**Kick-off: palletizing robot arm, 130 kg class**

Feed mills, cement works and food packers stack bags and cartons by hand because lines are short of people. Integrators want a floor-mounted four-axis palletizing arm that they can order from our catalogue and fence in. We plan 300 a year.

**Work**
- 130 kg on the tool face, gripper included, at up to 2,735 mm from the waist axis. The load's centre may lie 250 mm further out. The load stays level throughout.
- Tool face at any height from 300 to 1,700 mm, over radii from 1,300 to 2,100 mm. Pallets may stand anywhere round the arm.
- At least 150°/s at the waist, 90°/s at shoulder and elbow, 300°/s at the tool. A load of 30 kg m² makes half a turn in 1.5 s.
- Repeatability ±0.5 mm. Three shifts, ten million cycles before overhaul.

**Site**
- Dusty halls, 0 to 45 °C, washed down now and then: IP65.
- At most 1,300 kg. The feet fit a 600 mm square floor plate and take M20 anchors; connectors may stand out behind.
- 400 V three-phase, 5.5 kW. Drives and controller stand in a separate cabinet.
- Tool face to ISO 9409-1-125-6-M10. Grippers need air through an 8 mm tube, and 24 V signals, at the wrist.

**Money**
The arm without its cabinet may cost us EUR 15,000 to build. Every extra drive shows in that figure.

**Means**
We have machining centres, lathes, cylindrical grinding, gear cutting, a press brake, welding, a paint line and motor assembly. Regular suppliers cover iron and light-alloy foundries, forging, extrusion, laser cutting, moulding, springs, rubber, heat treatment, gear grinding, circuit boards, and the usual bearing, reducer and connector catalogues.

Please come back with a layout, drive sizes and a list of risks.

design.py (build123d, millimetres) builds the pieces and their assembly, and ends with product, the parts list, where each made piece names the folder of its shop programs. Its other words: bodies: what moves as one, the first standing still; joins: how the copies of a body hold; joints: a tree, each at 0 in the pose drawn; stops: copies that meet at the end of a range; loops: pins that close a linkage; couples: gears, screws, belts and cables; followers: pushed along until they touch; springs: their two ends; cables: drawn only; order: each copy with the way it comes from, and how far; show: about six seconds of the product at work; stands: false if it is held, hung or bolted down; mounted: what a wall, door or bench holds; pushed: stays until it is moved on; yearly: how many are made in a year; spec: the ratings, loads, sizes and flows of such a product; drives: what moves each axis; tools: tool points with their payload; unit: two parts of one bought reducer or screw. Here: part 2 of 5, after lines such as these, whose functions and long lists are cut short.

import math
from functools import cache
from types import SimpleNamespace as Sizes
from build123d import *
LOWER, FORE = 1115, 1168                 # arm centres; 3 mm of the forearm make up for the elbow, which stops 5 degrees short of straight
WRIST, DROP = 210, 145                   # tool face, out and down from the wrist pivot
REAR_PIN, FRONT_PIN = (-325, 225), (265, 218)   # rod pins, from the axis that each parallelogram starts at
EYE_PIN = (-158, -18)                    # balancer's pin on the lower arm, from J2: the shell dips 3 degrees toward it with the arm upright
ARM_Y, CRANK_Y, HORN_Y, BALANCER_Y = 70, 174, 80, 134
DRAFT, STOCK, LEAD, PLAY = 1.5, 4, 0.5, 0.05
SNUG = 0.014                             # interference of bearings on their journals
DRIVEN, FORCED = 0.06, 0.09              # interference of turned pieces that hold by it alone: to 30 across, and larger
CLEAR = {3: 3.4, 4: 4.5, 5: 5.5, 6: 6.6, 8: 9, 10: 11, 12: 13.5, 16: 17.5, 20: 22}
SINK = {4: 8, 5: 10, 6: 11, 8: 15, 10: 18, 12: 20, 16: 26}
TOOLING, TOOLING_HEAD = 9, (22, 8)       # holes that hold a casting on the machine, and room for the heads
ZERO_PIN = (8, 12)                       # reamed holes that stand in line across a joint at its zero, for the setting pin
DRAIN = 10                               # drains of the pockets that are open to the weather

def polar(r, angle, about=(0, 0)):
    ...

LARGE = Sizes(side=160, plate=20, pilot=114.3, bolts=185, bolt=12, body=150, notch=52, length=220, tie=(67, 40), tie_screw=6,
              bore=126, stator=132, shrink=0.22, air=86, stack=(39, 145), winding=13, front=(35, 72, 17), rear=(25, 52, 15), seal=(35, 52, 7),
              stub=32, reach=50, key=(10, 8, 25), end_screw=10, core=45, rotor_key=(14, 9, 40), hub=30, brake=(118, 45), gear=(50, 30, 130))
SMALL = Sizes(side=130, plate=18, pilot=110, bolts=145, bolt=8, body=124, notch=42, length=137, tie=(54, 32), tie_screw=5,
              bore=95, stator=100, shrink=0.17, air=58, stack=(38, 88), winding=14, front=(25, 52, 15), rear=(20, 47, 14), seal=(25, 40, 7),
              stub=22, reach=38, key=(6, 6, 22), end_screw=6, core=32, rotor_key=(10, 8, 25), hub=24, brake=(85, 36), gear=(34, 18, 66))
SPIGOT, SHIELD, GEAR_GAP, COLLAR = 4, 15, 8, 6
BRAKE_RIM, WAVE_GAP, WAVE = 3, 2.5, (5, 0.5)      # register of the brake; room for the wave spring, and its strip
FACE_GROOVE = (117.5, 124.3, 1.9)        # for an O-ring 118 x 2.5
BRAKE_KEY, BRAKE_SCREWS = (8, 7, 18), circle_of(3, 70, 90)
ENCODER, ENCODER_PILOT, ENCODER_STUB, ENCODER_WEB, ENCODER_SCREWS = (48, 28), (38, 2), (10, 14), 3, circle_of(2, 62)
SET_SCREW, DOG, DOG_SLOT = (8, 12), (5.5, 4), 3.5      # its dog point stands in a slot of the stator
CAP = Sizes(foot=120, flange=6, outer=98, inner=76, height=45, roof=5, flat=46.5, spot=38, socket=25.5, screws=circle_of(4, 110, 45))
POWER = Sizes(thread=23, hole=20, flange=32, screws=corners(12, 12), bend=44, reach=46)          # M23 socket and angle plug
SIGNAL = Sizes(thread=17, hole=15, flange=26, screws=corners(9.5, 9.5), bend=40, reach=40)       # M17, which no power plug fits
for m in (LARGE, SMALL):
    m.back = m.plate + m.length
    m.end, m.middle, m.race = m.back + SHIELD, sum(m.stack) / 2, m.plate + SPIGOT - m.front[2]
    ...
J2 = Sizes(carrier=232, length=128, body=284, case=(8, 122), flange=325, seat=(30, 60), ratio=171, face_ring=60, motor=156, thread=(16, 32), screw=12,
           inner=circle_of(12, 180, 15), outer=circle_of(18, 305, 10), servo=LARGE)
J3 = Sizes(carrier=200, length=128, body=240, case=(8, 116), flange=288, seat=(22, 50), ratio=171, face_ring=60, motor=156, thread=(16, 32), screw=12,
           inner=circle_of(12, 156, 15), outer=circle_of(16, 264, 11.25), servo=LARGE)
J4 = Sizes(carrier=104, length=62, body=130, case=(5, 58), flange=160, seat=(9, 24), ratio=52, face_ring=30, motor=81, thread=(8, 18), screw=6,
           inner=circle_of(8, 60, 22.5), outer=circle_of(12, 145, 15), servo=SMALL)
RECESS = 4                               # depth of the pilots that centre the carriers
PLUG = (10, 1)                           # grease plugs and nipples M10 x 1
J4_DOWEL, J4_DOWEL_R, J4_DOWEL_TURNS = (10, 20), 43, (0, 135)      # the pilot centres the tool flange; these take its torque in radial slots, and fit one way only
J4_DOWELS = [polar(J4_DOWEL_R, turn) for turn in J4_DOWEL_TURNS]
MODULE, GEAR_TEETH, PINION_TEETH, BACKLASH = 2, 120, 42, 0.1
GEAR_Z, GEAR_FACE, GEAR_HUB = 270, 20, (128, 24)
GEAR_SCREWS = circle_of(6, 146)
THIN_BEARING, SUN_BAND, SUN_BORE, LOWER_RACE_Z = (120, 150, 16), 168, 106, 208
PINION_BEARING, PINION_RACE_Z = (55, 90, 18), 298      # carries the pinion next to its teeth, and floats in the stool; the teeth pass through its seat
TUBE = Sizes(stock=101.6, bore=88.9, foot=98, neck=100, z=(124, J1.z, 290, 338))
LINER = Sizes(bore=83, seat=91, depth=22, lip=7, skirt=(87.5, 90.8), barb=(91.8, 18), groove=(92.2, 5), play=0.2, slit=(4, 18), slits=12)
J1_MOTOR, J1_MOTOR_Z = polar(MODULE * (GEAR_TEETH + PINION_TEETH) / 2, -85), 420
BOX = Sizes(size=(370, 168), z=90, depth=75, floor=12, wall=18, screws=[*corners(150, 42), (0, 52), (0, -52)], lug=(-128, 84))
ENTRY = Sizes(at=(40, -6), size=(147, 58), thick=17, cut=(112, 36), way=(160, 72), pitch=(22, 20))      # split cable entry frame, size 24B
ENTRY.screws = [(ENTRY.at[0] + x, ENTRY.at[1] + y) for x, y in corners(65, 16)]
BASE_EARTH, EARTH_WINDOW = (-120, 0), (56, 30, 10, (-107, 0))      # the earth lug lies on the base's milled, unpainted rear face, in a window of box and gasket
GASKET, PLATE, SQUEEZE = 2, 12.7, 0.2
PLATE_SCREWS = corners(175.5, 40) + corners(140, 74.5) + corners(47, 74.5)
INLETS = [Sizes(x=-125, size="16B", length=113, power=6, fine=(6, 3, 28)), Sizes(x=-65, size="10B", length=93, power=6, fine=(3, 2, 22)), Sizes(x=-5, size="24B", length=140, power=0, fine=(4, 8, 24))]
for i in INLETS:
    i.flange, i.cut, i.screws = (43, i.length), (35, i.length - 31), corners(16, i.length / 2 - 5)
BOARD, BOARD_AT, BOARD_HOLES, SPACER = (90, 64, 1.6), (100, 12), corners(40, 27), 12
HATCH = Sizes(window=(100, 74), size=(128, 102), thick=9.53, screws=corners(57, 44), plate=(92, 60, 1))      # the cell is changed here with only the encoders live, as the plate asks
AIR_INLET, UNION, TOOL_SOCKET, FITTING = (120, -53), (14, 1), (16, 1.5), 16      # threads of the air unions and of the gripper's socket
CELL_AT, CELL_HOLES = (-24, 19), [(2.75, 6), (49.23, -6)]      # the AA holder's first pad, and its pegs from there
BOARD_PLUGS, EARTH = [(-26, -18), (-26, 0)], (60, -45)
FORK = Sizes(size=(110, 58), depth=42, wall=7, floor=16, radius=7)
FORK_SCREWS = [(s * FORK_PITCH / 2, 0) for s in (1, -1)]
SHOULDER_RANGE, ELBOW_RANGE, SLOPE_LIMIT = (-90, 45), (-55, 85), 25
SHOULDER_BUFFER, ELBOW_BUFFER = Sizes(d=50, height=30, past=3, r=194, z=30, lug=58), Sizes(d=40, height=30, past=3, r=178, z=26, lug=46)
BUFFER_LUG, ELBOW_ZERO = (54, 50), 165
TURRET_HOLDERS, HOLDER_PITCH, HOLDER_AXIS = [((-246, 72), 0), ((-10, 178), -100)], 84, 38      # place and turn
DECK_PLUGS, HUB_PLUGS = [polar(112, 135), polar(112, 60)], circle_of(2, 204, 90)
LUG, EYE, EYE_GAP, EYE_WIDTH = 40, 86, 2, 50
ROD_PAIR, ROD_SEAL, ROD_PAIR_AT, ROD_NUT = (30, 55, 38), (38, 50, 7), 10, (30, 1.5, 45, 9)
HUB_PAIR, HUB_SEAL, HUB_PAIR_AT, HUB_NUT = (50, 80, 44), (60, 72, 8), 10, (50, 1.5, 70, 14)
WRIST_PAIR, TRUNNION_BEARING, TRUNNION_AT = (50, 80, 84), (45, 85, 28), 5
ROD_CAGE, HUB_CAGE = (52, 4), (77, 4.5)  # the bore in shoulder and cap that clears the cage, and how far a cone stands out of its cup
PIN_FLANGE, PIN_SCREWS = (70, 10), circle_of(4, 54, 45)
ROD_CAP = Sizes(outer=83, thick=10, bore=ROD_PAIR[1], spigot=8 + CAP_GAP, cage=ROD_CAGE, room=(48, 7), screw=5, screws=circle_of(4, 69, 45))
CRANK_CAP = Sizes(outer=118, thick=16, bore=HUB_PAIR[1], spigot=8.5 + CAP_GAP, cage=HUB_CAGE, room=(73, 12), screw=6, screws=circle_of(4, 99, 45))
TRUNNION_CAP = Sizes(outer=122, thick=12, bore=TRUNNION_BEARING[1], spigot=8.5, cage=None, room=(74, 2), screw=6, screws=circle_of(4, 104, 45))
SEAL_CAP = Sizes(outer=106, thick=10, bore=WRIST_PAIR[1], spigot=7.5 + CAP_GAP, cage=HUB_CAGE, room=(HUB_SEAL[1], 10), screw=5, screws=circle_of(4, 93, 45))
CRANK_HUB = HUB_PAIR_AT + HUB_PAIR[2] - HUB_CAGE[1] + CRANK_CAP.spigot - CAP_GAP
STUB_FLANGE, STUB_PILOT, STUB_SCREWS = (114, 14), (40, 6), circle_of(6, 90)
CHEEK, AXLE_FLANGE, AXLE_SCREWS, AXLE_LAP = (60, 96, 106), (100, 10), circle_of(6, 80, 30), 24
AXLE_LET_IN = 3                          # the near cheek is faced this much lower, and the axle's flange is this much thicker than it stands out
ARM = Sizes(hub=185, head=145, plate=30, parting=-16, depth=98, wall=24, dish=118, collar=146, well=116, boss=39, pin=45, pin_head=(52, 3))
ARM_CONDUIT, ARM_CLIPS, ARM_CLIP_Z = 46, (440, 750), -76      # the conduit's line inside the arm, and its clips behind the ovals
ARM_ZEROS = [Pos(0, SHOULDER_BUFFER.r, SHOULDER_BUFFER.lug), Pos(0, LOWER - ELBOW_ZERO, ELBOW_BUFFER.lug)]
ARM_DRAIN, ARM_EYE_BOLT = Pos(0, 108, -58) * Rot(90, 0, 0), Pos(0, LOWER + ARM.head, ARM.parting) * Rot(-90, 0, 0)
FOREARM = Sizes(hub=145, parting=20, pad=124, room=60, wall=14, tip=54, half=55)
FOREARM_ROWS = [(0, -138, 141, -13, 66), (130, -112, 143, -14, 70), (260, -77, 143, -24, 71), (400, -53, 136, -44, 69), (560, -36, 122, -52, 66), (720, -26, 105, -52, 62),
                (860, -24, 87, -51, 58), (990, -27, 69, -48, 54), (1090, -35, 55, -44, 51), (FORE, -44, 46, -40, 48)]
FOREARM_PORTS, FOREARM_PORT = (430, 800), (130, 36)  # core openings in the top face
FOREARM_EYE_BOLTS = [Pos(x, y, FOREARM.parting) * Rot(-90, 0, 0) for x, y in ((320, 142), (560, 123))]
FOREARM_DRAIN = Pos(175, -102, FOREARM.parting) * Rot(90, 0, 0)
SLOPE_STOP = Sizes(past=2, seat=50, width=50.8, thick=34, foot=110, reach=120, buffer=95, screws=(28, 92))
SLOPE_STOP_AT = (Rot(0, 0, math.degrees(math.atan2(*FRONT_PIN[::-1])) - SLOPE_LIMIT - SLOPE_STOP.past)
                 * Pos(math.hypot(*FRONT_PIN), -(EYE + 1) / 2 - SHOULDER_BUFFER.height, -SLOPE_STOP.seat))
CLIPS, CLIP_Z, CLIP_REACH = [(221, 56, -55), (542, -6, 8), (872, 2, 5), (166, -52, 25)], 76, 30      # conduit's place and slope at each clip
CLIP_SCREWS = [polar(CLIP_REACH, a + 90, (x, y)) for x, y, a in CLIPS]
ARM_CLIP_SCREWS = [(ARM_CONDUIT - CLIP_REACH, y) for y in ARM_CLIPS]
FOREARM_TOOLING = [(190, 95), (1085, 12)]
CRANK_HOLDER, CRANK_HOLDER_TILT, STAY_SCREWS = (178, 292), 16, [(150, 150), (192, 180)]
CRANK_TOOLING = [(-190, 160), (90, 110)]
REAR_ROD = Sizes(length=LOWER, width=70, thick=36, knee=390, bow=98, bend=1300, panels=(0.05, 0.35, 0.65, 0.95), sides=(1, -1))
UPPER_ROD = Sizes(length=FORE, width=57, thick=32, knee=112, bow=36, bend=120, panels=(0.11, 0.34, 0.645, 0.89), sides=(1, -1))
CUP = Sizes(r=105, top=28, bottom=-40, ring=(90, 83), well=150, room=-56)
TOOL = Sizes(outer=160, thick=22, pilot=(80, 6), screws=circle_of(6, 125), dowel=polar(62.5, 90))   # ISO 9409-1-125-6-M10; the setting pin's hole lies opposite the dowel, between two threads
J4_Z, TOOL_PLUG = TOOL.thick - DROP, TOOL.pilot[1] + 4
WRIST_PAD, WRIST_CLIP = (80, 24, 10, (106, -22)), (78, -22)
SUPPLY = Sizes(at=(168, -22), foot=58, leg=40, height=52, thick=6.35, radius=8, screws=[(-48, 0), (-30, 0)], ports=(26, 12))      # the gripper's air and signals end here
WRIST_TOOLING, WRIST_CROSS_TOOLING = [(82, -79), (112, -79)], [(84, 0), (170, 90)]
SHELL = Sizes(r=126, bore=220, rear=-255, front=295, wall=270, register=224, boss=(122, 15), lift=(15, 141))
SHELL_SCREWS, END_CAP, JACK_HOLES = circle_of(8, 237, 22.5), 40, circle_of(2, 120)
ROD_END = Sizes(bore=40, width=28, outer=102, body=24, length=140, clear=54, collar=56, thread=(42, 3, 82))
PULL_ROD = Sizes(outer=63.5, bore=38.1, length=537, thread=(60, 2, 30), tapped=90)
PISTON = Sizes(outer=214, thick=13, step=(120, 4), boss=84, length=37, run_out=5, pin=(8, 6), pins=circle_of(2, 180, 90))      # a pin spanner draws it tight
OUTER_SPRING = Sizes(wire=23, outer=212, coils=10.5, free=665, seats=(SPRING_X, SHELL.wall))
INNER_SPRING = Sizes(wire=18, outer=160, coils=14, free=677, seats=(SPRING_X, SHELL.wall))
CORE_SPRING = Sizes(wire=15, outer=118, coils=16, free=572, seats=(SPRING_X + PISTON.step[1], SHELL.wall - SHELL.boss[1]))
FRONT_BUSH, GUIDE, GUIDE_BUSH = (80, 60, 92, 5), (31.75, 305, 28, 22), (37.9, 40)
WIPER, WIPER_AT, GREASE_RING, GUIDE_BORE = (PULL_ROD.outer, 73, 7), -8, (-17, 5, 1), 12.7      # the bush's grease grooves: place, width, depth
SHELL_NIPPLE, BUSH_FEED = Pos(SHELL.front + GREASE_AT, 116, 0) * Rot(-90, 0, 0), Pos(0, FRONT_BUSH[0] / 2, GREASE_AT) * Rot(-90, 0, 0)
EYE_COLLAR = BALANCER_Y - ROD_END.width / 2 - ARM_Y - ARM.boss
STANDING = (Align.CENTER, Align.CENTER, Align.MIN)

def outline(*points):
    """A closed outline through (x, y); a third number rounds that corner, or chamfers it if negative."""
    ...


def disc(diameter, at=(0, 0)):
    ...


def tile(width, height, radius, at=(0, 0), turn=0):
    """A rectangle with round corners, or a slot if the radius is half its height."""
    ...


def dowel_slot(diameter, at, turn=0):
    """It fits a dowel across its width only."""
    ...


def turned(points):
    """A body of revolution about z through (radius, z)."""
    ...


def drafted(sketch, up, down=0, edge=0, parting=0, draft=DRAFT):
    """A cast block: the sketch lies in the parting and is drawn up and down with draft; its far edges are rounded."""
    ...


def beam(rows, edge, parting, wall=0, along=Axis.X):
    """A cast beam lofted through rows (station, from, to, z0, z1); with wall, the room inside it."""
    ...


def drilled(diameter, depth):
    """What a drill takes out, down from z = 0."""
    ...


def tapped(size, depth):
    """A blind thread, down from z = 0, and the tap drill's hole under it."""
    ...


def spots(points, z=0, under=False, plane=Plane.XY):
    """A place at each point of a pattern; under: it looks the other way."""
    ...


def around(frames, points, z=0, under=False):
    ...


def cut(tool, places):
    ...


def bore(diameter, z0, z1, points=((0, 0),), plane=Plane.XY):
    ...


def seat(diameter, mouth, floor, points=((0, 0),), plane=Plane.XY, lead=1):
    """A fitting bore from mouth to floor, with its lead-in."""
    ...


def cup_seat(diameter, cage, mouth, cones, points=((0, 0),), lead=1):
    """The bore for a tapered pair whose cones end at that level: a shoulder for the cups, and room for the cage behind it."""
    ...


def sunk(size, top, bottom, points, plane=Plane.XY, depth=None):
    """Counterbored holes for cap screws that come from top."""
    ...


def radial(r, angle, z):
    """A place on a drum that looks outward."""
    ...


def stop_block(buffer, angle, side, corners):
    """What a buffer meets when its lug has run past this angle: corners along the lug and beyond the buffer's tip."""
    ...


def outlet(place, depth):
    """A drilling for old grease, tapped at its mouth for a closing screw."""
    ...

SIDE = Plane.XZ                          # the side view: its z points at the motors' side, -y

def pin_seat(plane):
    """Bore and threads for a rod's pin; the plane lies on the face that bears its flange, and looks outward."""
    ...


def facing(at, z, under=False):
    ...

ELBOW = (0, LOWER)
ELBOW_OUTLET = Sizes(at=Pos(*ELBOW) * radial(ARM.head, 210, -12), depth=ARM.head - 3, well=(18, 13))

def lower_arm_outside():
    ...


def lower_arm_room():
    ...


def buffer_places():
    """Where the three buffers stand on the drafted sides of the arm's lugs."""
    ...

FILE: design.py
def make_lower_arm():
    a = ARM
    with BuildPart() as p:
        add(lower_arm_outside())
        add(lower_arm_room(), mode=Mode.SUBTRACT)
        for reducer, at in ((J2, (0, 0)), (J3, ELBOW)):
            bore(reducer.carrier + 28, RECESS, RECESS + 5, [at])
            seat(reducer.carrier, RECESS, 0, [at])
            bore(CLEAR[16], -a.plate, 0, [(at[0] + x, at[1] + y) for x, y in reducer.inner])
        bore(210, -a.plate - 6, -a.plate)
        bore(200, -a.plate - 6, -a.plate, [ELBOW])
        seat(STUB_PILOT[0], -a.plate, -a.plate + STUB_PILOT[1] + 1, [ELBOW])
        cut(tapped(10, 20), spots([(x, LOWER + y) for x, y in STUB_SCREWS], -a.plate, True))
        bore(72, -a.boss - 6, -a.boss, [EYE_PIN])
        bore(a.pin_head[0] + 4, -a.pin_head[1], 3, [EYE_PIN])
        seat(a.pin, -a.pin_head[1], -a.boss, [EYE_PIN])
        bore(28, ARM_CLIP_Z, ARM_CLIP_Z + 4, ARM_CLIP_SCREWS)
        cut(tapped(8, 14), spots(ARM_CLIP_SCREWS, ARM_CLIP_Z))
        cut(tapped(10, 17), buffer_places())
        cut(drilled(*ZERO_PIN), ARM_ZEROS)
        cut(drilled(DRAIN, 58), [ARM_DRAIN])
        cut(tapped(16, 26), [ARM_EYE_BOLT])
        bore(PLUG[0], -a.plate, 0)
        outlet(ELBOW_OUTLET.at, ELBOW_OUTLET.depth)
        cut(drilled(*ELBOW_OUTLET.well), spots([ELBOW]))
    return p.part


# ---------------------------------------------------------------- forearm: z = 0 in the plane of the waist axis
J3_SEAT, J3_PAD, TIP = J3.seat[1] - ARM_Y, J3.motor - ARM_Y, (FORE, 0)
TIP_FACE = FOREARM.half - SEAL_CAP.thick
SLOPE_SCREWS = around([SLOPE_STOP_AT], [(0, y) for y in SLOPE_STOP.screws], under=True)


def slope_pad(rim):
    """The footprint of the slope stop's bracket, with a rim round it."""
    s = SLOPE_STOP
    return tile(s.width + 2 * rim, s.foot + s.thick + 2 * rim, 10, (0, (s.foot - s.thick) / 2))


@cache
def forearm_outside():
    f = FOREARM
    with BuildPart() as p:
        add(beam(FOREARM_ROWS, 20, f.parting))
        add(turned([(0, J3_SEAT - STOCK), (f.hub - 1.2, J3_SEAT - STOCK), (f.hub, f.parting), (f.hub - 1.5, 74, 12), (f.pad + 1, 74, 3), (f.pad, J3_PAD + 3), (0, J3_PAD + 3)]))
        add(drafted(disc(2 * f.tip + 4, TIP), f.half - f.parting, 0, 4, f.parting))
        add(drafted(disc(2 * f.tip + 4, TIP), 0, TIP_FACE + STOCK + f.parting, 0, f.parting))
        add(drafted(stop_block(ELBOW_BUFFER, -90 - ELBOW_RANGE[0], 1, ((152, 0), (202, 0), (186, 48), (136, 48))), 0, 58, 4))
        add(drafted(tile(32, 50, 12, (0, 10 - ELBOW_ZERO)), 6, f.parting + 16, 3, f.parting))      # ear for the setting pin
        add(SLOPE_STOP_AT * drafted(slope_pad(3), 0, 27, parting=24))
        for at in CLIP_SCREWS:
            add(drafted(disc(30, at), CLIP_Z + 3 - 52, parting=52, draft=6))
    return p.part


@cache
def forearm_rooms():
    f = FOREARM
    with BuildPart() as hollow:
        add(beam([(100, -119, 143, -14, 69), *FOREARM_ROWS[2:-1]], 10, 0, f.wall))
        bore(2 * f.hub + 20, -80, 100)
        for x in FOREARM_PORTS:
            extrude(Plane.XZ.offset(-50) * tile(*FOREARM_PORT, FOREARM_PORT[1] / 2, (x, f.parting)), -130)
    with BuildPart() as chamber:
        add(turned([(0, -55), (J3.body / 2 - STOCK, -55), (J3.body / 2 - STOCK, f.room - STOCK, 4), (LARGE.pilot / 2 - STOCK, f.room - STOCK), (LARGE.pilot / 2 - STOCK, 120), (0, 120)]))
    with BuildPart() as eye:
        with Locations(TIP):
            Cylinder(HUB_SEAL[1] / 2 - STOCK, 2 * f.half + 50)
    return hollow.part, chamber.part, eye.part


def make_forearm():
    f = FOREARM
    with BuildPart() as p:
        add(forearm_outside())
        add(forearm_rooms(), mode=Mode.SUBTRACT)
        bore(2 * f.hub + 2, J3_SEAT - 6, J3_SEAT)
        seat(J3.body, J3_SEAT, f.room)
        bore(2 * f.pad + 4, J3_PAD, J3_PAD + 5)
        seat(LARGE.pilot, J3_PAD, f.room - 1)
        cut(tapped(J3.screw, 30), spots(J3.outer, J3_SEAT, True))
        cut(tapped(LARGE.bolt, 18), spots(LARGE.holes, J3_PAD))
        bore(PLUG[0], f.room - 1, J3_PAD, HUB_PLUGS)
        bore(2 * f.tip + 6, -TIP_FACE - 6, -TIP_FACE, [TIP])
        cup_seat(WRIST_PAIR[1], HUB_CAGE, -TIP_FACE, WRIST_PAIR[2] / 2, [TIP])
        seat(HUB_SEAL[1], f.half, 0, [TIP])
        cut(tapped(SEAL_CAP.screw, 14), spots([(FORE + x, y) for x, y in SEAL_CAP.screws], -TIP_FACE, True))
        bore(34, CLIP_Z, CLIP_Z + 5, CLIP_SCREWS)
        cut(tapped(8, 13), spots(CLIP_SCREWS, CLIP_Z))
        bore(TOOLING, -60, 80, FOREARM_TOOLING)
        bore(ZERO_PIN[0], J3_SEAT, 30, [(0, -ELBOW_ZERO)])
        cut(drilled(DRAIN, f.wall + 10), [FOREARM_DRAIN])
        cut(drilled(12, f.wall + 4), FOREARM_EYE_BOLTS)
        extrude(SLOPE_STOP_AT * slope_pad(4), -STOCK, mode=Mode.SUBTRACT)
        cut(drilled(16, 34), SLOPE_SCREWS)
    return p.part


def slope_bracket_outline(stock=0):
    """x runs out from the forearm; the buffer stands on y = 0."""
    s = SLOPE_STOP
    return outline((-stock, -s.thick), (s.thick, -s.thick, 60), (s.reach, -20, 6), (s.reach, 0), (s.thick, 0, 12), (s.thick, s.foot, 6), (-stock, s.foot))


SLOPE_BRACKET_HOLES = [Pos(SLOPE_STOP.thick, y, SLOPE_STOP.width / 2) * Rot(0, 90, 0) for y in SLOPE_STOP.screws]
SLOPE_BUFFER = Pos(SLOPE_STOP.buffer, 0, SLOPE_STOP.width / 2) * Rot(-90, 0, 0)


def make_slope_bracket():
    with BuildPart() as p:
        extrude(slope_bracket_outline(), SLOPE_STOP.width)
        cut(drilled(CLEAR[16], SLOPE_STOP.thick), SLOPE_BRACKET_HOLES)
        cut(drilled(10, SLOPE_STOP.thick), [SLOPE_BUFFER])
    return p.part


# ---------------------------------------------------------------- wrist: origin on the pivot
J4_AXIS, CHEEK_FACES = (WRIST, 0), (CHEEK[2] - AXLE_LET_IN, CHEEK[2])
J4_SEAT, J4_PAD = J4_Z + J4.seat[1], J4_Z + J4.motor
HORN_THICK, HORN_FOOT = 38, -30          # the upper rod pulls beside the horn and twists it, so it is thick, and its foot runs down the cup's far wall
HORN_FACES = (HORN_Y - 2, HORN_Y - 2 + HORN_THICK)
HORN = [(8, 30, 10), (150, 128, 260), (FRONT_PIN[0] - 16, FRONT_PIN[1] + 28, 12), (FRONT_PIN[0] + 34, FRONT_PIN[1] - 2, 12), (268, 110, 200), (256, HORN_FOOT, 12), (140, HORN_FOOT, 10), (40, 0, 10)]
WRIST_PLUGS = [Pos(*J4_AXIS, CUP.room - 4) * Rot(0, 0, a) * Pos(CUP.ring[0] - 6, 0, 0) * Rot(0, 90, 0) for a in (-90, 90)]
WRIST_DRAINS = [Pos(*J4_AXIS) * radial(CUP.r - 2, a, J4_PAD + 6) for a in (0, 180)]      # of the motor's well
WRIST_ZERO, TOOL_ZERO = Pos(*J4_AXIS) * radial(CUP.ring[1] + 2, -90, J4_SEAT + 10), radial(TOOL.outer / 2, -90, TOOL.thick / 2)      # a gauge with two pins joins them
SUPPLY_SCREWS = [(SUPPLY.at[0] + x, SUPPLY.at[1] + y) for x, y in SUPPLY.screws]


@cache
def wrist_outside():
    c = CUP
    with BuildPart() as p:
        with Locations(J4_AXIS):
            add(turned([(0, J4_SEAT - 3), (c.ring[1], J4_SEAT - 3), (c.ring[0], c.bottom - 6, 6), (c.r - 3, c.bottom + 2, 6), (c.r, c.top, 5), (0, c.top)]))
        cheek = outline((0, -50), (125, c.bottom + 2, 100), (WRIST, c.bottom + 4), (WRIST, c.top - 3), (110, c.top - 3, 150), (0, 50))
        for way in (1, -1):
            for sketch, height, edge in ((cheek, CHEEK[1], 8), (disc(112), CHEEK[2] + 3, 0)):
                add(SIDE * drafted(sketch, (height - CHEEK[0]) * (way > 0), (height - CHEEK[0]) * (way < 0), edge, way * CHEEK[0]))
        add(SIDE * drafted(tile(*WRIST_PAD), CHEEK[2] + 7 - CHEEK[1], parting=CHEEK[1] - 4, draft=3))
        add(SIDE * drafted(outline(*HORN), 0, HORN_THICK, 7, -HORN_FACES[0]))
        add(SIDE * drafted(disc(80, FRONT_PIN), 0, LUG + 6, 0, 3 - HORN_Y))
    return p.part


@cache
def wrist_room():
    with BuildPart() as p:
        add(drafted(tile(CUP.well + 3, CUP.well + 3, 26, J4_AXIS), 0, CUP.top + 1 - J4_PAD - 3, 4, CUP.top + 1))
        with Locations(J4_AXIS):
            add(turned([(0, J4_SEAT - 30), (J4.body / 2 - 3, J4_SEAT - 30), (J4.body / 2 - 3, CUP.room, 3), (SMALL.pilot / 2 - 3, CUP.room), (SMALL.pilot / 2 - 3, 0), (0, 0)]))
        add(SIDE * drafted(disc(HUB_SEAL[0] - 6), CHEEK[2] + 25, CHEEK[2] + 25, draft=1))
    return p.part


def make_wrist():
    with BuildPart() as p:
        add(wrist_outside())
        add(wrist_room(), mode=Mode.SUBTRACT)
        split(bisect_by=Plane.XY.offset(J4_SEAT), keep=Keep.TOP)
        seat(J4.body, J4_SEAT, J4_Z + J4.case[1] + 2, [J4_AXIS])
        extrude(Plane.XY.offset(J4_PAD) * tile(SMALL.side + 2, SMALL.side + 2, 10, J4_AXIS), 8, mode=Mode.SUBTRACT)
        seat(SMALL.pilot, J4_PAD, CUP.room - 1, [J4_AXIS])
        cut(tapped(J4.screw, 17), spots([(WRIST + x, y) for x, y in J4.outer], J4_SEAT, True))
        cut(tapped(SMALL.bolt, 16), spots([(WRIST + x, y) for x, y in SMALL.holes], J4_PAD))
        for way in (1, -1):
            bore(114, way * CHEEK_FACES[way < 0], way * (HORN_FACES[1] + 1), plane=SIDE)
            seat(HUB_SEAL[0], way * CHEEK_FACES[way < 0], 0, plane=SIDE)
        extrude(SIDE.offset(CHEEK[2]) * tile(*WRIST_PAD), 5, mode=Mode.SUBTRACT)
        cut(tapped(6, 15), spots(AXLE_SCREWS, CHEEK_FACES[0], plane=SIDE) + spots(SUPPLY_SCREWS, CHEEK[2], plane=SIDE))
        cut(tapped(8, 14), spots([WRIST_CLIP], CHEEK[2], plane=SIDE))
        bore(84, -HORN_Y, 5 - HORN_Y, [FRONT_PIN], SIDE)
        bore(84, -HORN_Y - LUG - 5, -HORN_Y - LUG, [FRONT_PIN], SIDE)
        pin_seat(Plane(SIDE.location * Pos(*FRONT_PIN, -HORN_Y)))
        cut(drilled(8, 38), WRIST_DRAINS)
        cut(drilled(*ZERO_PIN), [WRIST_ZERO])
        for place in WRIST_PLUGS:
            bore(PLUG[0], -28, 0, plane=Plane(place))
            bore(SINK[8], 0, 12, plane=Plane(place))
        bore(TOOLING, -60, 60, WRIST_TOOLING)
        bore(TOOLING, -120, 120, WRIST_CROSS_TOOLING, SIDE)
    return p.part


# ---------------------------------------------------------------- bell crank: z = 0 on its face toward the arm
@cache
def crank_outside():
    mid = -LUG / 2
    with BuildPart() as p:
        add(drafted(outline((-346, 196), (-82, 14, 150), (0, -100, 62), (80, 10, 150), (288, 190), (254, 252), (-10, 138, 520), (-312, 260)), 15, 15, 7, mid))
        add(drafted(disc(126), 20, CRANK_HUB - 20 + STOCK, 0, mid))
        for at in (REAR_PIN, FRONT_PIN):
            add(drafted(disc(EYE - 2, at), 20 + STOCK, 20 + STOCK, 0, mid))
        for way in (1, -1):      # panel between the arms
            add(drafted(outline((-190, 128, 10), (-100, 68, 14), (0, 84, 90), (92, 56, 14), (112, 140, 10), (-10, 124, 400)), 8 * (way < 0), 8 * (way > 0), 4, mid + way * 16, 8), mode=Mode.SUBTRACT)
        for at in STAY_SCREWS:
            add(drafted(disc(28, at), 0, 20 + STOCK, 0, mid))
    return p.part


def crank_room():
    return turned([(0, -CRANK_HUB - 30), (HUB_SEAL[1] / 2 - STOCK - 1, -CRANK_HUB - 30), (HUB_SEAL[1] / 2 - STOCK, -LUG / 2), (HUB_SEAL[1] / 2 - STOCK - 1, 30), (0, 30)])


def make_crank():
    with BuildPart() as p:
        add(crank_outside())
        add(crank_room(), mode=Mode.SUBTRACT)
        split(bisect_by=Plane.XY, keep=Keep.BOTTOM)
        split(bisect_by=Plane.XY.offset(-CRANK_HUB), keep=Keep.TOP)
        bore(EYE + 2, -LUG - 6, -LUG, [REAR_PIN, FRONT_PIN])
        pin_seat(facing(REAR_PIN, 0))
        pin_seat(facing(FRONT_PIN, -LUG, True))
        cup_seat(HUB_PAIR[1], HUB_CAGE, -CRANK_HUB, -HUB_PAIR_AT)
        seat(HUB_SEAL[1], 0, -HUB_PAIR_AT)
        cut(tapped(CRANK_CAP.screw, 13), spots(CRANK_CAP.screws, -CRANK_HUB, True))
        bore(32, -LUG - 6, -LUG, STAY_SCREWS)
        cut(tapped(8, 16), spots(STAY_SCREWS, -LUG, True))
        bore(TOOLING, -LUG, 0, CRANK_TOOLING)
    return p.part


# ---------------------------------------------------------------- levelling rods: along x, z = 0 in the middle of the eyes
def rod_line(rod):
    """The rod's bowed or cranked centre line."""
    with BuildLine() as line:
        FilletPolyline((0, 0), (rod.knee, rod.bow), (rod.length - rod.knee, rod.bow), (rod.length, 0), radius=rod.bend)
    return line.wire()


def strip(line, width):
    return Face(line.offset_2d(width / 2))


def rod_ribs(rod):
    """The middle of each cross rib."""
    return [(round(q.X), round(q.Y)) for q in (rod_line(rod) @ share for share in rod.panels[1:-1])]


def rod_outside(rod):
    line = rod_line(rod)
    panel = rod.width - 22
    gap = (panel / 2 + 10) / rod.length
    with BuildPart() as p:
        add(drafted(strip(line, rod.width), rod.thick / 2, rod.thick / 2, 6))
        for x in (0, rod.length):
            add(drafted(disc(EYE + 1, (x, 0)), EYE_WIDTH / 2 + 3, EYE_WIDTH / 2 + 3))
        for start, end in zip(rod.panels, rod.panels[1:]):
            for way in (1, -1):
                depth = rod.thick / 2 - 10
                add(drafted(strip(line.trim(start + gap, end - gap), panel), depth * (way < 0), depth * (way > 0), 4, way * (rod.thick / 2 + 1), 8), mode=Mode.SUBTRACT)
    return p.part


def levelling_rod(rod):
    half = EYE_WIDTH / 2
    with BuildPart() as p:
        add(rod_outside(rod))
        split(bisect_by=Plane.XY.offset(half), keep=Keep.BOTTOM)
        split(bisect_by=Plane.XY.offset(-half), keep=Keep.TOP)
        for x, way in zip((0, rod.length), rod.sides):
            cup_seat(ROD_PAIR[1], ROD_CAGE, way * half, way * (ROD_PAIR_AT - EYE_GAP - half), [(x, 0)], lead=LEAD)
            seat(ROD_SEAL[1], -way * half, 0, [(x, 0)], lead=LEAD)
            cut(tapped(ROD_CAP.screw, 12), spots([(x + u, v) for u, v in ROD_CAP.screws], way * half, way < 0))
        bore(CLEAR[6], -half, half, rod_ribs(rod))
    return p.part


def make_rear_rod():
    return levelling_rod(REAR_ROD)


def make_upper_rod():
    return levelling_rod(UPPER_ROD)


# ---------------------------------------------------------------- balancer shell
ALONG = Plane((0, 0, 0), (0, 1, 0), (1, 0, 0))      # its z runs along the balancer
STUB = (BALANCER_Y + TRUNNION_AT, BALANCER_Y + TRUNNION_AT + TRUNNION_BEARING[2])


@cache
def shell_outside():
    s = SHELL
    with BuildPart() as p:
        add(ALONG * turned([(0, s.rear - 8), (s.r, s.rear - 8), (s.r, s.front - 22, 30), (s.r - 26, s.front + 4), (s.r - 26, s.front + 8), (0, s.front + 8)]))
        add(SIDE * drafted(tile(s.front - s.rear + 11, 400, 10, ((s.front + s.rear) / 2, 0)), 140, 140, draft=1), mode=Mode.INTERSECT)
        for way in (1, -1):
            add(SIDE * Rot(90 - 90 * way, 0, 0) * turned([(0, s.r - 14), (44, s.r - 14), (42, s.r + 3, 5), (31, s.r + 3), (30.5, STUB[0] + 2), (26.5, STUB[0] + 3), (25.5, STUB[1] + 3), (0, STUB[1] + 3)]))
        add(SIDE * drafted(outline((s.lift[0] - 44, s.r - 10), (s.lift[0] + 44, s.r - 10), (s.lift[0], s.lift[1] + 58, 25)), 11, 11, 5))      # lifting eye
        add(SHELL_NIPPLE * drafted(disc(26), 19, parting=-16))      # boss of the bush's nipple
    return p.part


@cache
def shell_room():
    s = SHELL
    inner = FRONT_BUSH[0] / 2 - STOCK
    with BuildPart() as p:
        add(ALONG * turned([(0, s.rear - 70), (s.bore / 2, s.rear - 70), (s.bore / 2, s.wall, 3), (s.boss[0] / 2, s.wall), (s.boss[0] / 2 - 2, s.wall - s.boss[1], 3), (inner, s.wall - s.boss[1]), (inner, s.front + 60), (0, s.front + 60)]))
    return p.part

def make_balancer_shell():
    s = SHELL
    with BuildPart() as p:
        add(shell_outside())
        add(shell_room(), mode=Mode.SUBTRACT)
        split(bisect_by=ALONG.offset(s.rear), keep=Keep.TOP)
        split(bisect_by=ALONG.offset(s.front), keep=Keep.BOTTOM)
        seat(FRONT_BUSH[0], s.front, s.wall - s.boss[1], plane=ALONG)
        seat(s.register, s.rear, s.rear + 6, plane=ALONG, lead=LEAD)
        cut(tapped(8, 20), spots(SHELL_SCREWS, s.rear, True, ALONG))
        r = (TRUNNION_BEARING[0] + SNUG) / 2
        for way in (1, -1):
            add(SIDE * Rot(90 - 90 * way, 0, 0) * turned([(27, s.r + 4), (40, s.r + 4), (40, STUB[1] + 6), (0, STUB[1] + 6), (0, STUB[1]), (r, STUB[1], -1), (r, STUB[0]), (27, STUB[0])]), mode=Mode.SUBTRACT)
        bore(22, -15, 15, [s.lift], SIDE)
        bore(SINK[10], 0, 12, plane=Plane(SHELL_NIPPLE))
        bore(PLUG[0], -8, 0, plane=Plane(SHELL_NIPPLE))
        bore(PLUG[0] - PLUG[1], -80, 0, plane=Plane(SHELL_NIPPLE))
    return p.part


# ---------------------------------------------------------------- turned pieces
def sleeve(bore_d, outer, length, z=0, edge=LEAD):
    return [(bore_d / 2, z, -edge), (outer / 2, z, -edge), (outer / 2, z + length, -edge), (bore_d / 2, z + length, -edge)]


def threaded_end(thread, z0, z1):
    """A locknut's thread from the shoulder at z0 to the end at z1, with its relief."""
    r, root = thread[0] / 2, thread[0] / 2 - 0.8 * thread[1]
    return [(root, z0), (root, z0 + 2 * thread[1]), (r, z0 + 2 * thread[1]), (r, z1, -thread[1]), (0, z1)]


PIN_NUT = ROD_PAIR_AT + ROD_PAIR[2]
ROD_PIN = [(0, -LUG - PIN_FLANGE[1]), (PIN_FLANGE[0] / 2, -LUG - PIN_FLANGE[1], -1), (PIN_FLANGE[0] / 2, -LUG), (ROD_PAIR[0] / 2 - 0.01, -LUG), (ROD_PAIR[0] / 2 - 0.01, PIN_NUT - 4),
           *threaded_end(ROD_NUT, PIN_NUT - 4, PIN_NUT + ROD_NUT[3])]
PIN_COLLAR = sleeve(ROD_PAIR[0] + PLAY, ROD_SEAL[0], ROD_PAIR_AT)
STUB_RACE = CRANK_Y + HUB_PAIR_AT - ARM_Y - ARM.plate
STUB_NUT = STUB_RACE + HUB_PAIR[2]
CRANK_STUB = [(0, -STUB_PILOT[1]), (STUB_PILOT[0] / 2 - 0.02, -STUB_PILOT[1], -1), (STUB_PILOT[0] / 2 - 0.02, 0), (STUB_FLANGE[0] / 2, 0, -LEAD), (STUB_FLANGE[0] / 2, STUB_FLANGE[1], -1),
              (HUB_SEAL[0] / 2, STUB_FLANGE[1], 3), (HUB_SEAL[0] / 2, STUB_RACE, -1), (HUB_PAIR[0] / 2 - 0.01, STUB_RACE), (HUB_PAIR[0] / 2 - 0.01, STUB_NUT - 4), *threaded_end(HUB_NUT, STUB_NUT - 4, STUB_NUT + HUB_NUT[3])]
AXLE_RACE = WRIST_PAIR[2] / 2 - CHEEK[2]
AXLE_END = AXLE_RACE - WRIST_PAIR[2] - AXLE_LAP
WRIST_AXLE = [(0, AXLE_END), (WRIST_PAIR[0] / 2 - 0.01, AXLE_END, -1), (WRIST_PAIR[0] / 2 - 0.01, AXLE_RACE), (HUB_SEAL[0] / 2 - 0.02, AXLE_RACE, -1), (HUB_SEAL[0] / 2 - 0.02, -AXLE_LET_IN),
              (AXLE_FLANGE[0] / 2, -AXLE_LET_IN), (AXLE_FLANGE[0] / 2, AXLE_FLANGE[1], -2), (0, AXLE_FLANGE[1])]
# The sleeve slides in the far cheek. One M16 screw draws it onto the axle and clamps the matched pair's cones, whatever the fork's width.
SLEEVE_FLOOR, SLEEVE_SEAT = AXLE_RACE + AXLE_LAP + 2, -14
AXLE_SLEEVE = [(WRIST_PAIR[0] / 2 + 0.01, AXLE_RACE, -LEAD), (HUB_SEAL[0] / 2 - 0.02, AXLE_RACE, -1), (HUB_SEAL[0] / 2 - 0.02, 3, -1), (SINK[16] / 2, 3, -LEAD), (SINK[16] / 2, SLEEVE_SEAT),
               (CLEAR[16] / 2, SLEEVE_SEAT), (CLEAR[16] / 2, SLEEVE_FLOOR), (WRIST_PAIR[0] / 2 + 0.01, SLEEVE_FLOOR)]
EYE_END = EYE_COLLAR + ROD_END.width - 0.5
PIN_HEAD = ARM.pin_head[1] - ARM.boss
BALANCER_PIN = [(0, PIN_HEAD - 5), (ARM.pin_head[0] / 2, PIN_HEAD - 5, -1), (ARM.pin_head[0] / 2, PIN_HEAD), (ARM.pin / 2 + 0.02, PIN_HEAD), (ARM.pin / 2 + 0.02, -1, -1), (ROD_END.bore / 2 - 0.01, -1, 0.8),
                (ROD_END.bore / 2 - 0.01, EYE_END, -1), (0, EYE_END)]
EYE_SPACER = [(ROD_END.bore / 2 + PLAY, 0, -LEAD), (28, 0, -LEAD), (28, EYE_COLLAR, -4), (ROD_END.bore / 2 + PLAY, EYE_COLLAR, -LEAD)]
WASHER_THICK = 12
PIN_WASHER = sleeve(CLEAR[12], 48, WASHER_THICK)
LINER_FLOOR = TUBE.z[3] - LINER.barb[1] + LINER.play - LINER.groove[1]
CABLE_TUBE = [(TUBE.bore / 2, TUBE.z[0], -2), ((TUBE.foot + FORCED) / 2, TUBE.z[0], -1), ((TUBE.foot + FORCED) / 2, TUBE.z[1]), (TUBE.stock / 2, TUBE.z[1]), (TUBE.stock / 2, TUBE.z[2]),
              (TUBE.neck / 2, TUBE.z[2] + 3), (TUBE.neck / 2, TUBE.z[3], -1.5), (LINER.seat / 2, TUBE.z[3], -LEAD), (LINER.seat / 2, LINER_FLOOR), (TUBE.bore / 2, LINER_FLOOR)]
TUBE_LINER = [(LINER.skirt[0] / 2, -LINER.depth), (LINER.skirt[1] / 2 - 0.2, -LINER.depth), (LINER.barb[0] / 2, -LINER.barb[1] - 1), (LINER.barb[0] / 2, -LINER.barb[1]), (LINER.skirt[1] / 2, -LINER.barb[1]),
              (LINER.skirt[1] / 2, 0), (TUBE.neck / 2, 0), (TUBE.neck / 2, LINER.lip, 2), (LINER.bore / 2, LINER.lip, 5), (LINER.bore / 2, 1), (LINER.skirt[0] / 2, -2)]
TOOL_FLANGE = [(0, TOOL.pilot[1]), (TOOL.pilot[0] / 2, TOOL.pilot[1]), (TOOL.pilot[0] / 2, 0, -1), (TOOL.outer / 2, 0, -2), (TOOL.outer / 2, TOOL.thick, -1), (60, TOOL.thick), (60, TOOL.thick + 3, -LEAD),
               (J4.carrier / 2, TOOL.thick + 3, -LEAD), (J4.carrier / 2, TOOL.thick), (0, TOOL.thick)]
ENCODER_CAP = [(CAP.inner / 2, 0, -LEAD), (CAP.foot / 2, 0), (CAP.foot / 2, CAP.flange, -1), (CAP.outer / 2, CAP.flange, 1), (CAP.outer / 2, CAP.height, 6), (0, CAP.height), (0, CAP.height - CAP.roof), (CAP.inner / 2, CAP.height - CAP.roof)]
BALANCER_CAP = [(0, -END_CAP), (SHELL.r - 44, -END_CAP, 30), (SHELL.r - 18, -14), (SHELL.r, -14, -2), (SHELL.r, 0), (SHELL.register / 2 - 0.05, 0), (SHELL.register / 2 - 0.05, 4, -LEAD), (102, 4), (102, -4),
                (GUIDE[2] / 2, -4, -LEAD), (GUIDE[2] / 2, -6 - GUIDE[3]), (0, -6 - GUIDE[3])]
PISTON_CORE = round(PULL_ROD.thread[0] - 1.0825 * PULL_ROD.thread[1], 2)
PISTON_RIM = [(PISTON_CORE / 2, 0, -1), (PISTON.outer / 2, 0, -2), (PISTON.outer / 2, PISTON.thick, -1), (PISTON.step[0] / 2, PISTON.thick, 1), (PISTON.step[0] / 2, PISTON.thick + PISTON.step[1], -LEAD),
              (PISTON.boss / 2, PISTON.thick + PISTON.step[1], 1), (PISTON.boss / 2, PISTON.length, -3)]
PISTON_SHAPE = [*PISTON_RIM, (PULL_ROD.thread[0] / 2, PISTON.length, -LEAD), (PULL_ROD.thread[0] / 2, PISTON.run_out), (PISTON_CORE / 2, PISTON.run_out)]
PULL_ROD_SHAPE = [(PULL_ROD.bore / 2, 0, -1), (PULL_ROD.thread[0] / 2, 0, -2), (PULL_ROD.thread[0] / 2, PULL_ROD.thread[2] - 4), (28.4, PULL_ROD.thread[2] - 4), (28.4, PULL_ROD.thread[2]), (PULL_ROD.outer / 2, PULL_ROD.thread[2]),
                  (PULL_ROD.outer / 2, PULL_ROD.length, -1), (ROD_END.thread[0] / 2, PULL_ROD.length, -1), (ROD_END.thread[0] / 2, PULL_ROD.length - PULL_ROD.tapped), (PULL_ROD.bore / 2, PULL_ROD.length - PULL_ROD.tapped)]
BUSH_BORE, BUSH_SEAT, BAR_SEAT = PULL_ROD.outer / 2 + 0.12, (FRONT_BUSH[0] + FORCED) / 2, (GUIDE[2] + DRIVEN) / 2      # the bush closes by its interference
FRONT_BUSH_SHAPE = [(BUSH_BORE, -FRONT_BUSH[1], -1), (BUSH_SEAT, -FRONT_BUSH[1], -1), (BUSH_SEAT, 0), (FRONT_BUSH[2] / 2, 0), (FRONT_BUSH[2] / 2, FRONT_BUSH[3], -1),
                    (WIPER[1] / 2, FRONT_BUSH[3], -1), (WIPER[1] / 2, WIPER_AT), (BUSH_BORE, WIPER_AT)]
GUIDE_BAR = [(GUIDE_BORE / 2, -GUIDE[3]), (BAR_SEAT, -GUIDE[3], -1), (BAR_SEAT, 0), (GUIDE[0] / 2, 0), (GUIDE[0] / 2, GUIDE[1] - GUIDE_BUSH[1]), (BAR_SEAT, GUIDE[1] - GUIDE_BUSH[1]),
             (BAR_SEAT, GUIDE[1], -1), (GUIDE_BORE / 2, GUIDE[1])]      # hollow: grease goes through it to the guide bush
GUIDE_BUSH_SHAPE = sleeve(GUIDE[2], *GUIDE_BUSH, edge=1)


def cap_shape(c):
    """A bearing cap: its face lies on z = 0, and its spigot bears on the outer ring."""
    inside = [(c.room[0] / 2, c.thick, -LEAD)] if c.room[1] == c.thick else [(0, c.thick), (0, c.room[1]), (c.room[0] / 2, c.room[1])]
    nose = [(c.room[0] / 2, c.cage[1] - c.spigot), (c.cage[0] / 2, c.cage[1] - c.spigot), (c.cage[0] / 2, -c.spigot)] if c.cage else [(c.room[0] / 2, -c.spigot)]
    return [*nose, (c.bore / 2 - PLAY, -c.spigot, -0.3), (c.bore / 2 - PLAY, 0), (c.outer / 2, 0), (c.outer / 2, c.thick, -1), *inside]


def bearing_cap(c):
    with BuildPart() as p:
        add(turned(cap_shape(c)))
        sunk(c.screw, c.thick, 0, c.screws)
    return p.part


def make_rod_cap():
    return bearing_cap(ROD_CAP)


def make_crank_cap():
    return bearing_cap(CRANK_CAP)


def make_trunnion_cap():
    return bearing_cap(TRUNNION_CAP)


def make_seal_cap():
    return bearing_cap(SEAL_CAP)


def make_rod_pin():
    with BuildPart() as p:
        add(turned(ROD_PIN))
        sunk(5, -LUG - PIN_FLANGE[1], -LUG, PIN_SCREWS)
    return p.part


def make_pin_collar():
    return turned(PIN_COLLAR)


def make_crank_stub():
    with BuildPart() as p:
        add(turned(CRANK_STUB))
        bore(CLEAR[10], 0, STUB_FLANGE[1], STUB_SCREWS)
    return p.part


def make_wrist_axle():
    with BuildPart() as p:
        add(turned(WRIST_AXLE))
        sunk(6, AXLE_FLANGE[1], -AXLE_LET_IN, AXLE_SCREWS)
        cut(tapped(16, 28), spots([(0, 0)], AXLE_END, True))
    return p.part


def make_axle_sleeve():
    return turned(AXLE_SLEEVE)


def make_balancer_pin():
    with BuildPart() as p:
        add(turned(BALANCER_PIN))
        cut(tapped(12, 26), [Pos(0, 0, EYE_END)])
    return p.part


def make_eye_collar():
    return turned(EYE_SPACER)


def make_pin_washer():
    return turned(PIN_WASHER)


def make_cable_tube():
    with BuildPart() as p:
        add(turned(CABLE_TUBE))
        bore(LINER.groove[0], LINER_FLOOR, LINER_FLOOR + LINER.groove[1])
    return p.part


def make_tube_liner():
    with BuildPart() as p:
        add(turned(TUBE_LINER))
        with Locations((0, 0, -LINER.depth)), PolarLocations(LINER.seat / 2, LINER.slits):
            Box(10, *LINER.slit, align=STANDING, mode=Mode.SUBTRACT)
    return p.part


FLANGE_SLOT = J4_DOWEL[1] / 2 + 1


def flange_slots():
    return [Plane.XY.offset(TOOL.thick) * dowel_slot(J4_DOWEL[0], at, turn) for at, turn in zip(J4_DOWELS, J4_DOWEL_TURNS)]


def make_tool_flange():
    with BuildPart() as p:
        add(turned(TOOL_FLANGE))
        sunk(8, TOOL.pilot[1], TOOL.thick, J4.inner)
        cut(tapped(10, 15), spots(TOOL.screws, under=True))
        cut(drilled(10, 14), spots([TOOL.dowel], under=True))
        for slot in flange_slots():
            extrude(slot, -FLANGE_SLOT, mode=Mode.SUBTRACT)
        cut(drilled(*ZERO_PIN), [TOOL_ZERO])
        bore(SINK[8], TOOL.pilot[1], TOOL_PLUG)      # old grease leaves here
        bore(PLUG[0], TOOL_PLUG, TOOL.thick)
    return p.part


def make_balancer_cap():
    with BuildPart() as p:
        add(turned(BALANCER_CAP))
        bore(CLEAR[8], -14, 0, SHELL_SCREWS)
        bore(12, -END_CAP, 0, JACK_HOLES)      # vents, tapped for the two screws that hold the piston while the eye is pinned
        bore(PLUG[0], -END_CAP, 0)
    return p.part


def make_piston():
    with BuildPart() as p:
        add(turned(PISTON_SHAPE))
        cut(drilled(*PISTON.pin), spots(PISTON.pins, under=True))
    return p.part


def make_pull_rod():
    return turned(PULL_ROD_SHAPE)


def make_front_bush():
    z, width, depth = GREASE_RING
    with BuildPart() as p:
        add(turned(FRONT_BUSH_SHAPE))
        add(turned([(BUSH_SEAT - depth, z), (BUSH_SEAT + 1, z), (BUSH_SEAT + 1, z + width), (BUSH_SEAT - depth, z + width)]), mode=Mode.SUBTRACT)
        bore(2 * (BUSH_BORE + depth), z, z + width)
        cut(drilled(3, 10), [BUSH_FEED])
    return p.part


def make_guide_bar():
    return turned(GUIDE_BAR)


def make_guide_bush():
    return turned(GUIDE_BUSH_SHAPE)


def coil(spring):
    # Neighbouring coils are wound opposite ways; their closed ends are ground flat, and they are shot-peened and preset
    with BuildPart() as p:
        Cylinder(spring.outer / 2, spring.fitted, align=STANDING)
        bore(spring.outer - 2 * spring.wire, 0, spring.fitted)
    return p.part


def make_outer_spring():
    return coil(OUTER_SPRING)


def make_inner_spring():
    return coil(INNER_SPRING)


def make_core_spring():
    return coil(CORE_SPRING)


# ---------------------------------------------------------------- waist gears
def tooth_gap(teeth):
    """One involute gap, 20 degrees, centred on +x."""
    pitch, pressure = MODULE * teeth / 2, math.radians(20)
    base, root, tip = pitch * math.cos(pressure), pitch - 1.25 * MODULE, pitch + MODULE + 0.3
    involute = lambda r: math.tan(math.acos(min(base / r, 1))) - math.acos(min(base / r, 1))
    half = lambda r: math.degrees((math.pi * MODULE / 2 + BACKLASH) / (2 * pitch) + involute(r) - involute(pitch))
    with BuildSketch() as s:
        with BuildLine():
            flanks = [ThreePointArc(*[polar(r, way * half(r)) for r in (root, pitch, tip)]) for way in (1, -1)]
            for end in (0, 1):
                Line(flanks[0] @ end, flanks[1] @ end)
        make_face()
    return s.sketch


def cut_teeth(teeth, z0, z1):
    gap = tooth_gap(teeth)
    extrude([(Pos(0, 0, z0) * Rot(0, 0, 360 * (k + 0.5) / teeth) * gap).face() for k in range(teeth)], z1 - z0, (0, 0, 1), mode=Mode.SUBTRACT)


GEAR_TIP, PINION_TIP = (MODULE * (teeth + 2) / 2 for teeth in (GEAR_TEETH, PINION_TEETH))
PINION_END = GEAR_Z - 2 - J1_MOTOR_Z
PINION_FACE = GEAR_FACE + 4
GEAR_BLANK = [(THIN_BEARING[0] / 2, 0, -1), (GEAR_TIP, 0), (GEAR_TIP, GEAR_FACE), (GEAR_HUB[0] / 2, GEAR_FACE), (GEAR_HUB[0] / 2, GEAR_HUB[1]), (THIN_BEARING[0] / 2, GEAR_HUB[1], -LEAD)]
PINION_JOURNAL = Sizes(r=(PINION_BEARING[0] + SNUG) / 2, shoulder=32, start=PINION_RACE_Z - J1_MOTOR_Z, end=PINION_RACE_Z - J1_MOTOR_Z + PINION_BEARING[2] + 2)
PINION_BLANK = [(SINK[10] / 2, PINION_END, -LEAD), (PINION_TIP, PINION_END), (PINION_TIP, PINION_END + PINION_FACE), (PINION_JOURNAL.shoulder, PINION_END + PINION_FACE, 2),
                (PINION_JOURNAL.shoulder, PINION_JOURNAL.start), (PINION_JOURNAL.r, PINION_JOURNAL.start), (PINION_JOURNAL.r, PINION_JOURNAL.end, -1), (LARGE.gear[0] / 2, PINION_JOURNAL.end, 1), (LARGE.gear[0] / 2, -GEAR_GAP, -1),
                (LARGE.stub / 2, -GEAR_GAP, -1), (LARGE.stub / 2, -LARGE.reach), (CLEAR[10] / 2, -LARGE.reach), (CLEAR[10] / 2, -LARGE.gear[2]), (SINK[10] / 2, -LARGE.gear[2])]


def keyway(m):
    """The slot for the motor's key in a gear's bore."""
    with Locations((m.stub / 4, 0, m.keyway)):
        Box(m.stub / 2 + m.key[1] - 1.4, m.key[0], -m.keyway - GEAR_GAP, align=STANDING, mode=Mode.SUBTRACT)


def make_centre_gear():
    with BuildPart() as p:
        add(turned(GEAR_BLANK))
        cut_teeth(GEAR_TEETH, 0, GEAR_FACE)
        sunk(8, GEAR_FACE, 0, GEAR_SCREWS)
    return p.part


def make_waist_pinion():
    with BuildPart() as p:
        add(turned(PINION_BLANK))
        cut_teeth(PINION_TEETH, PINION_END, PINION_END + PINION_FACE)
        keyway(LARGE)
    return p.part


# ---------------------------------------------------------------- servo motors
def motor_section(m):
    """The square with notched corners that housing and rear shield share."""
    a, n = m.body / 2, m.notch
    quarter = [(a, n, 5), (n, n, 10), (n, a, 5)]
    return outline(*[(x * c - y * s, x * s + y * c, r) for c, s in ((1, 0), (0, 1), (-1, 0), (0, -1)) for x, y, r in quarter])


def motor_flange(m):
    """The front bearing floats in it, on a wave spring."""
    with BuildPart() as p:
        extrude(tile(m.side, m.side, 12), m.plate)
        add(turned([(0, -SPIGOT), (m.pilot / 2 - PLAY, -SPIGOT, -LEAD), (m.pilot / 2 - PLAY, 0), (0, 0)]))
        add(turned([(0, m.plate), (m.spigot / 2, m.plate), (m.spigot / 2, m.collar, -LEAD), (0, m.collar)]))
        bore(m.bore, m.plate + SPIGOT, m.collar)
        seat(m.front[1], m.plate + SPIGOT, m.race - WAVE_GAP, lead=LEAD)
        seat(m.seal[1], -SPIGOT, m.seal[2] - SPIGOT, lead=LEAD)
        bore(m.seal[1] - 4, -SPIGOT, m.race)
        add(turned([(FACE_GROOVE[0] / 2, 0), (FACE_GROOVE[1] / 2, 0), (FACE_GROOVE[1] / 2, FACE_GROOVE[2]), (FACE_GROOVE[0] / 2, FACE_GROOVE[2])]), mode=Mode.SUBTRACT)
        bore(CLEAR[m.bolt], 0, m.plate, m.holes)
        cut(tapped(m.tie_screw, 2 * m.tie_screw + 1), spots(m.ties, m.plate))
    return p.part


def motor_housing(m):
    with BuildPart() as p:
        extrude(Plane.XY.offset(m.plate) * motor_section(m), m.length)
        bore(m.bore, m.plate, m.back)
        bore(m.tie_screw + 1, m.plate, m.back, m.ties)
        seat(m.seat, m.plate, m.stack[1], lead=LEAD)
        seat(m.seat, m.back, m.back - SPIGOT - BRAKE_RIM - 1, lead=LEAD)
        bore(POWER.hole, m.bore / 2 - 5, m.body / 2, [(0, m.socket)], SIDE)
        cut(tapped(3, 6), spots([(x, m.socket + z) for x, z in POWER.screws], m.body / 2, plane=SIDE))
        bore(SET_SCREW[0], m.bore / 2, m.body / 2, [(0, m.middle)], SIDE)
    return p.part


def motor_shield(m):
    """It locates the shaft: the brake, bolted into its register, holds the rear bearing in its seat."""
    rim = m.back - SPIGOT - BRAKE_RIM
    with BuildPart() as p:
        extrude(Plane.XY.offset(m.back) * motor_section(m), SHIELD)
        add(turned([(0, rim), (m.spigot / 2, rim, -LEAD), (m.spigot / 2, m.back), (0, m.back)]))
        seat(m.brake[0] + 2 * PLAY, rim, m.back - SPIGOT, lead=LEAD)
        seat(m.rear[1], m.back - SPIGOT, m.back - SPIGOT + m.rear[2], lead=LEAD)
        seat(ENCODER_PILOT[0], m.end, m.back, lead=LEAD)
        sunk(m.tie_screw, m.end, m.back, m.ties)
        sunk(5, m.end, m.back - SPIGOT, BRAKE_SCREWS)
        cut(tapped(3, 8), spots(ENCODER_SCREWS, m.end))
        cut(tapped(4, 9), spots(CAP.screws, m.end))
    return p.part


def shaft_steps(m):
    """Each diameter and where it starts."""
    return [(m.stub - 0.02, -m.reach), (m.front[0] + SNUG, 2 - GEAR_GAP), (m.core - PLAY, m.plate + SPIGOT), (m.core + 5.8, m.stack[1]), (m.hub - 0.02, m.stack[1] + COLLAR),
            (m.rear[0] + SNUG, m.back - SPIGOT), (ENCODER_STUB[0] - 0.02, m.back - SPIGOT + m.rear[2]), (0, m.end + ENCODER_STUB[1])]


def shaft_shape(m):
    steps, profile = shaft_steps(m), [(0, -m.reach)]
    for k, ((d, z0), (_, z1)) in enumerate(zip(steps, steps[1:])):
        profile += [(d / 2, z0, -LEAD) if k < 3 else (d / 2, z0), (d / 2, z1, -LEAD) if k > 3 else (d / 2, z1)]
    return profile + [(0, steps[-1][1])]


def key_seats(m):
    """Key, diameter and place along the shaft, for the gear, the brake and the rotor."""
    return [(m.key, m.stub, m.key_at), (BRAKE_KEY, m.hub, m.brake_key_at), (m.rotor_key, m.core, m.middle)]


def key_plane(key, diameter, z):
    return Plane((diameter / 2 - key[1] / 2 - 1, 0, z), (0, 0, 1), (1, 0, 0))


def motor_shaft(m):
    with BuildPart() as p:
        add(turned(shaft_shape(m)))
        for key, diameter, z in key_seats(m):
            extrude(key_plane(key, diameter, z) * tile(key[2], key[0], key[0] / 2), key[1], mode=Mode.SUBTRACT)
        cut(tapped(m.end_screw, 2 * m.end_screw + 3), spots([(0, 0)], -m.reach, True))
        cut(tapped(4, 8), [Pos(0, 0, m.end + ENCODER_STUB[1])])
    return p.part


def make_large_flange():
    return motor_flange(LARGE)


def make_small_flange():
    return motor_flange(SMALL)


def make_large_housing():
    return motor_housing(LARGE)


def make_small_housing():
    return motor_housing(SMALL)


def make_large_shield():
    return motor_shield(LARGE)


def make_small_shield():
    return motor_shield(SMALL)


def make_large_shaft():
    return motor_shaft(LARGE)


def make_small_shaft():
    return motor_shaft(SMALL)


def make_encoder_cap():
    with BuildPart() as p:
        add(turned(ENCODER_CAP))
        bore(CLEAR[4], 0, CAP.flange, CAP.screws)
        bore(CAP.spot, CAP.flat, CAP.flat + 10, [(0, CAP.socket)], SIDE)
        bore(SIGNAL.hole, CAP.inner / 2 - 5, CAP.flat, [(0, CAP.socket)], SIDE)
        cut(tapped(3, 6), spots([(x, CAP.socket + z) for x, z in SIGNAL.screws], CAP.flat, plane=SIDE))
    return p.part


# ---------------------------------------------------------------- sheet pieces and the battery board
def make_connector_plate():
    with BuildPart() as p:
        with BuildSketch():
            RectangleRounded(BOX.size[0] - 3, BOX.size[1] - 3, 12)
            for inlet in INLETS:
                with Locations((inlet.x, 0)):
                    RectangleRounded(*inlet.cut, 3, mode=Mode.SUBTRACT)
            with Locations(BOARD_AT):
                RectangleRounded(*HATCH.window, 6, mode=Mode.SUBTRACT)
        extrude(amount=PLATE)
        bore(CLEAR[6], 0, PLATE, PLATE_SCREWS)
        cut(tapped(4, 7), spots(INLET_HOLES, PLATE))
        bore(5, 0, PLATE, HATCH_HOLES)
        bore(UNION[0], 0, PLATE, [AIR_INLET])
        cut(tapped(5, 7.5), spots([EARTH], under=True))
    return p.part


INLET_HOLES = [(inlet.x + u, v) for inlet in INLETS for u, v in inlet.screws]
HATCH_HOLES = [(BOARD_AT[0] + u, BOARD_AT[1] + v) for u, v in HATCH.screws]


def make_battery_hatch():
    with BuildPart() as p:
        extrude(tile(*HATCH.size, 8), HATCH.thick)
        bore(CLEAR[5], 0, HATCH.thick, HATCH.screws)
        cut(tapped(3, 6), spots(BOARD_HOLES, under=True))
    return p.part


def gasket(openings, holes, size, outer=(BOX.size[0] - 3, BOX.size[1] - 3, 12)):
    with BuildPart() as p:
        with BuildSketch():
            RectangleRounded(*outer)
            add(openings, mode=Mode.SUBTRACT)
            with Locations(*holes):
                Circle(CLEAR[size] / 2, mode=Mode.SUBTRACT)
        extrude(amount=GASKET)
    return p.part


def make_box_gasket():
    return gasket([tile(*ENTRY.way, 10, ENTRY.at), tile(*EARTH_WINDOW)], BOX.screws, 8)


def make_plate_gasket():
    return gasket(tile(*[side - 2 * BOX.wall for side in BOX.size], 14), PLATE_SCREWS, 6)


def make_hatch_gasket():
    return gasket(tile(*HATCH.window, 6), HATCH.screws, 5, (*HATCH.size, 8))


FORK_POCKET = (*[side - 2 * FORK.wall for side in FORK.size], FORK.radius)


def make_transport_bracket():
    """A socket for one of the four shoes by which the folded robot is lifted: a quarter of its weight, twice over, is 5.7 kN."""
    with BuildPart() as p:
        extrude(tile(*FORK.size, FORK.radius), FORK.depth)
        extrude(Plane.XY.offset(FORK.floor) * tile(*FORK_POCKET), FORK.depth, mode=Mode.SUBTRACT)
        bore(CLEAR[16], 0, FORK.floor, FORK_SCREWS)
    return p.part


SUPPLY_PORTS = [Pos(0, way * SUPPLY.ports[1], SUPPLY.ports[0]) * Rot(0, 90, 0) for way in (1, -1)]


def make_supply_bracket():
    """An angle on the wrist's cheek; its leg stands at x = 0."""
    s, outer = SUPPLY, SUPPLY.radius + SUPPLY.thick
    with BuildPart() as p:
        extrude(Plane.XZ * outline((-s.foot, 0), (0, 0, outer), (0, s.leg), (-s.thick, s.leg), (-s.thick, s.thick, s.radius), (-s.foot, s.thick)), s.height / 2, both=True)
        bore(CLEAR[6], 0, s.thick, s.screws)
        for (size, _), place in zip((UNION, TOOL_SOCKET), SUPPLY_PORTS):
            bore(size, -s.thick, 0, plane=Plane(place))
    return p.part


HOLDER_SCREWS = [polar(s * HOLDER_PITCH / 2, 90 + CRANK_HOLDER_TILT, CRANK_HOLDER) for s in (1, -1)]


def make_conduit_stay():
    with BuildPart() as p:
        extrude(outline((134, 122, 12), (214, 176, 12), (216, 300, 30), (182, 356, 12), (142, 346, 12), (166, 230, 60), (132, 160, 12)), PLATE)
        bore(CLEAR[8], 0, PLATE, STAY_SCREWS)
        bore(8, 0, PLATE, HOLDER_SCREWS)
    return p.part


def make_battery_board():
    with BuildPart() as p:
        extrude(tile(*BOARD[:2], 3), BOARD[2])
        bore(3.2, 0, BOARD[2], BOARD_HOLES)
        bore(2.64, 0, BOARD[2], [(CELL_AT[0] + x, CELL_AT[1] + y) for x, y in CELL_HOLES])
    return p.part
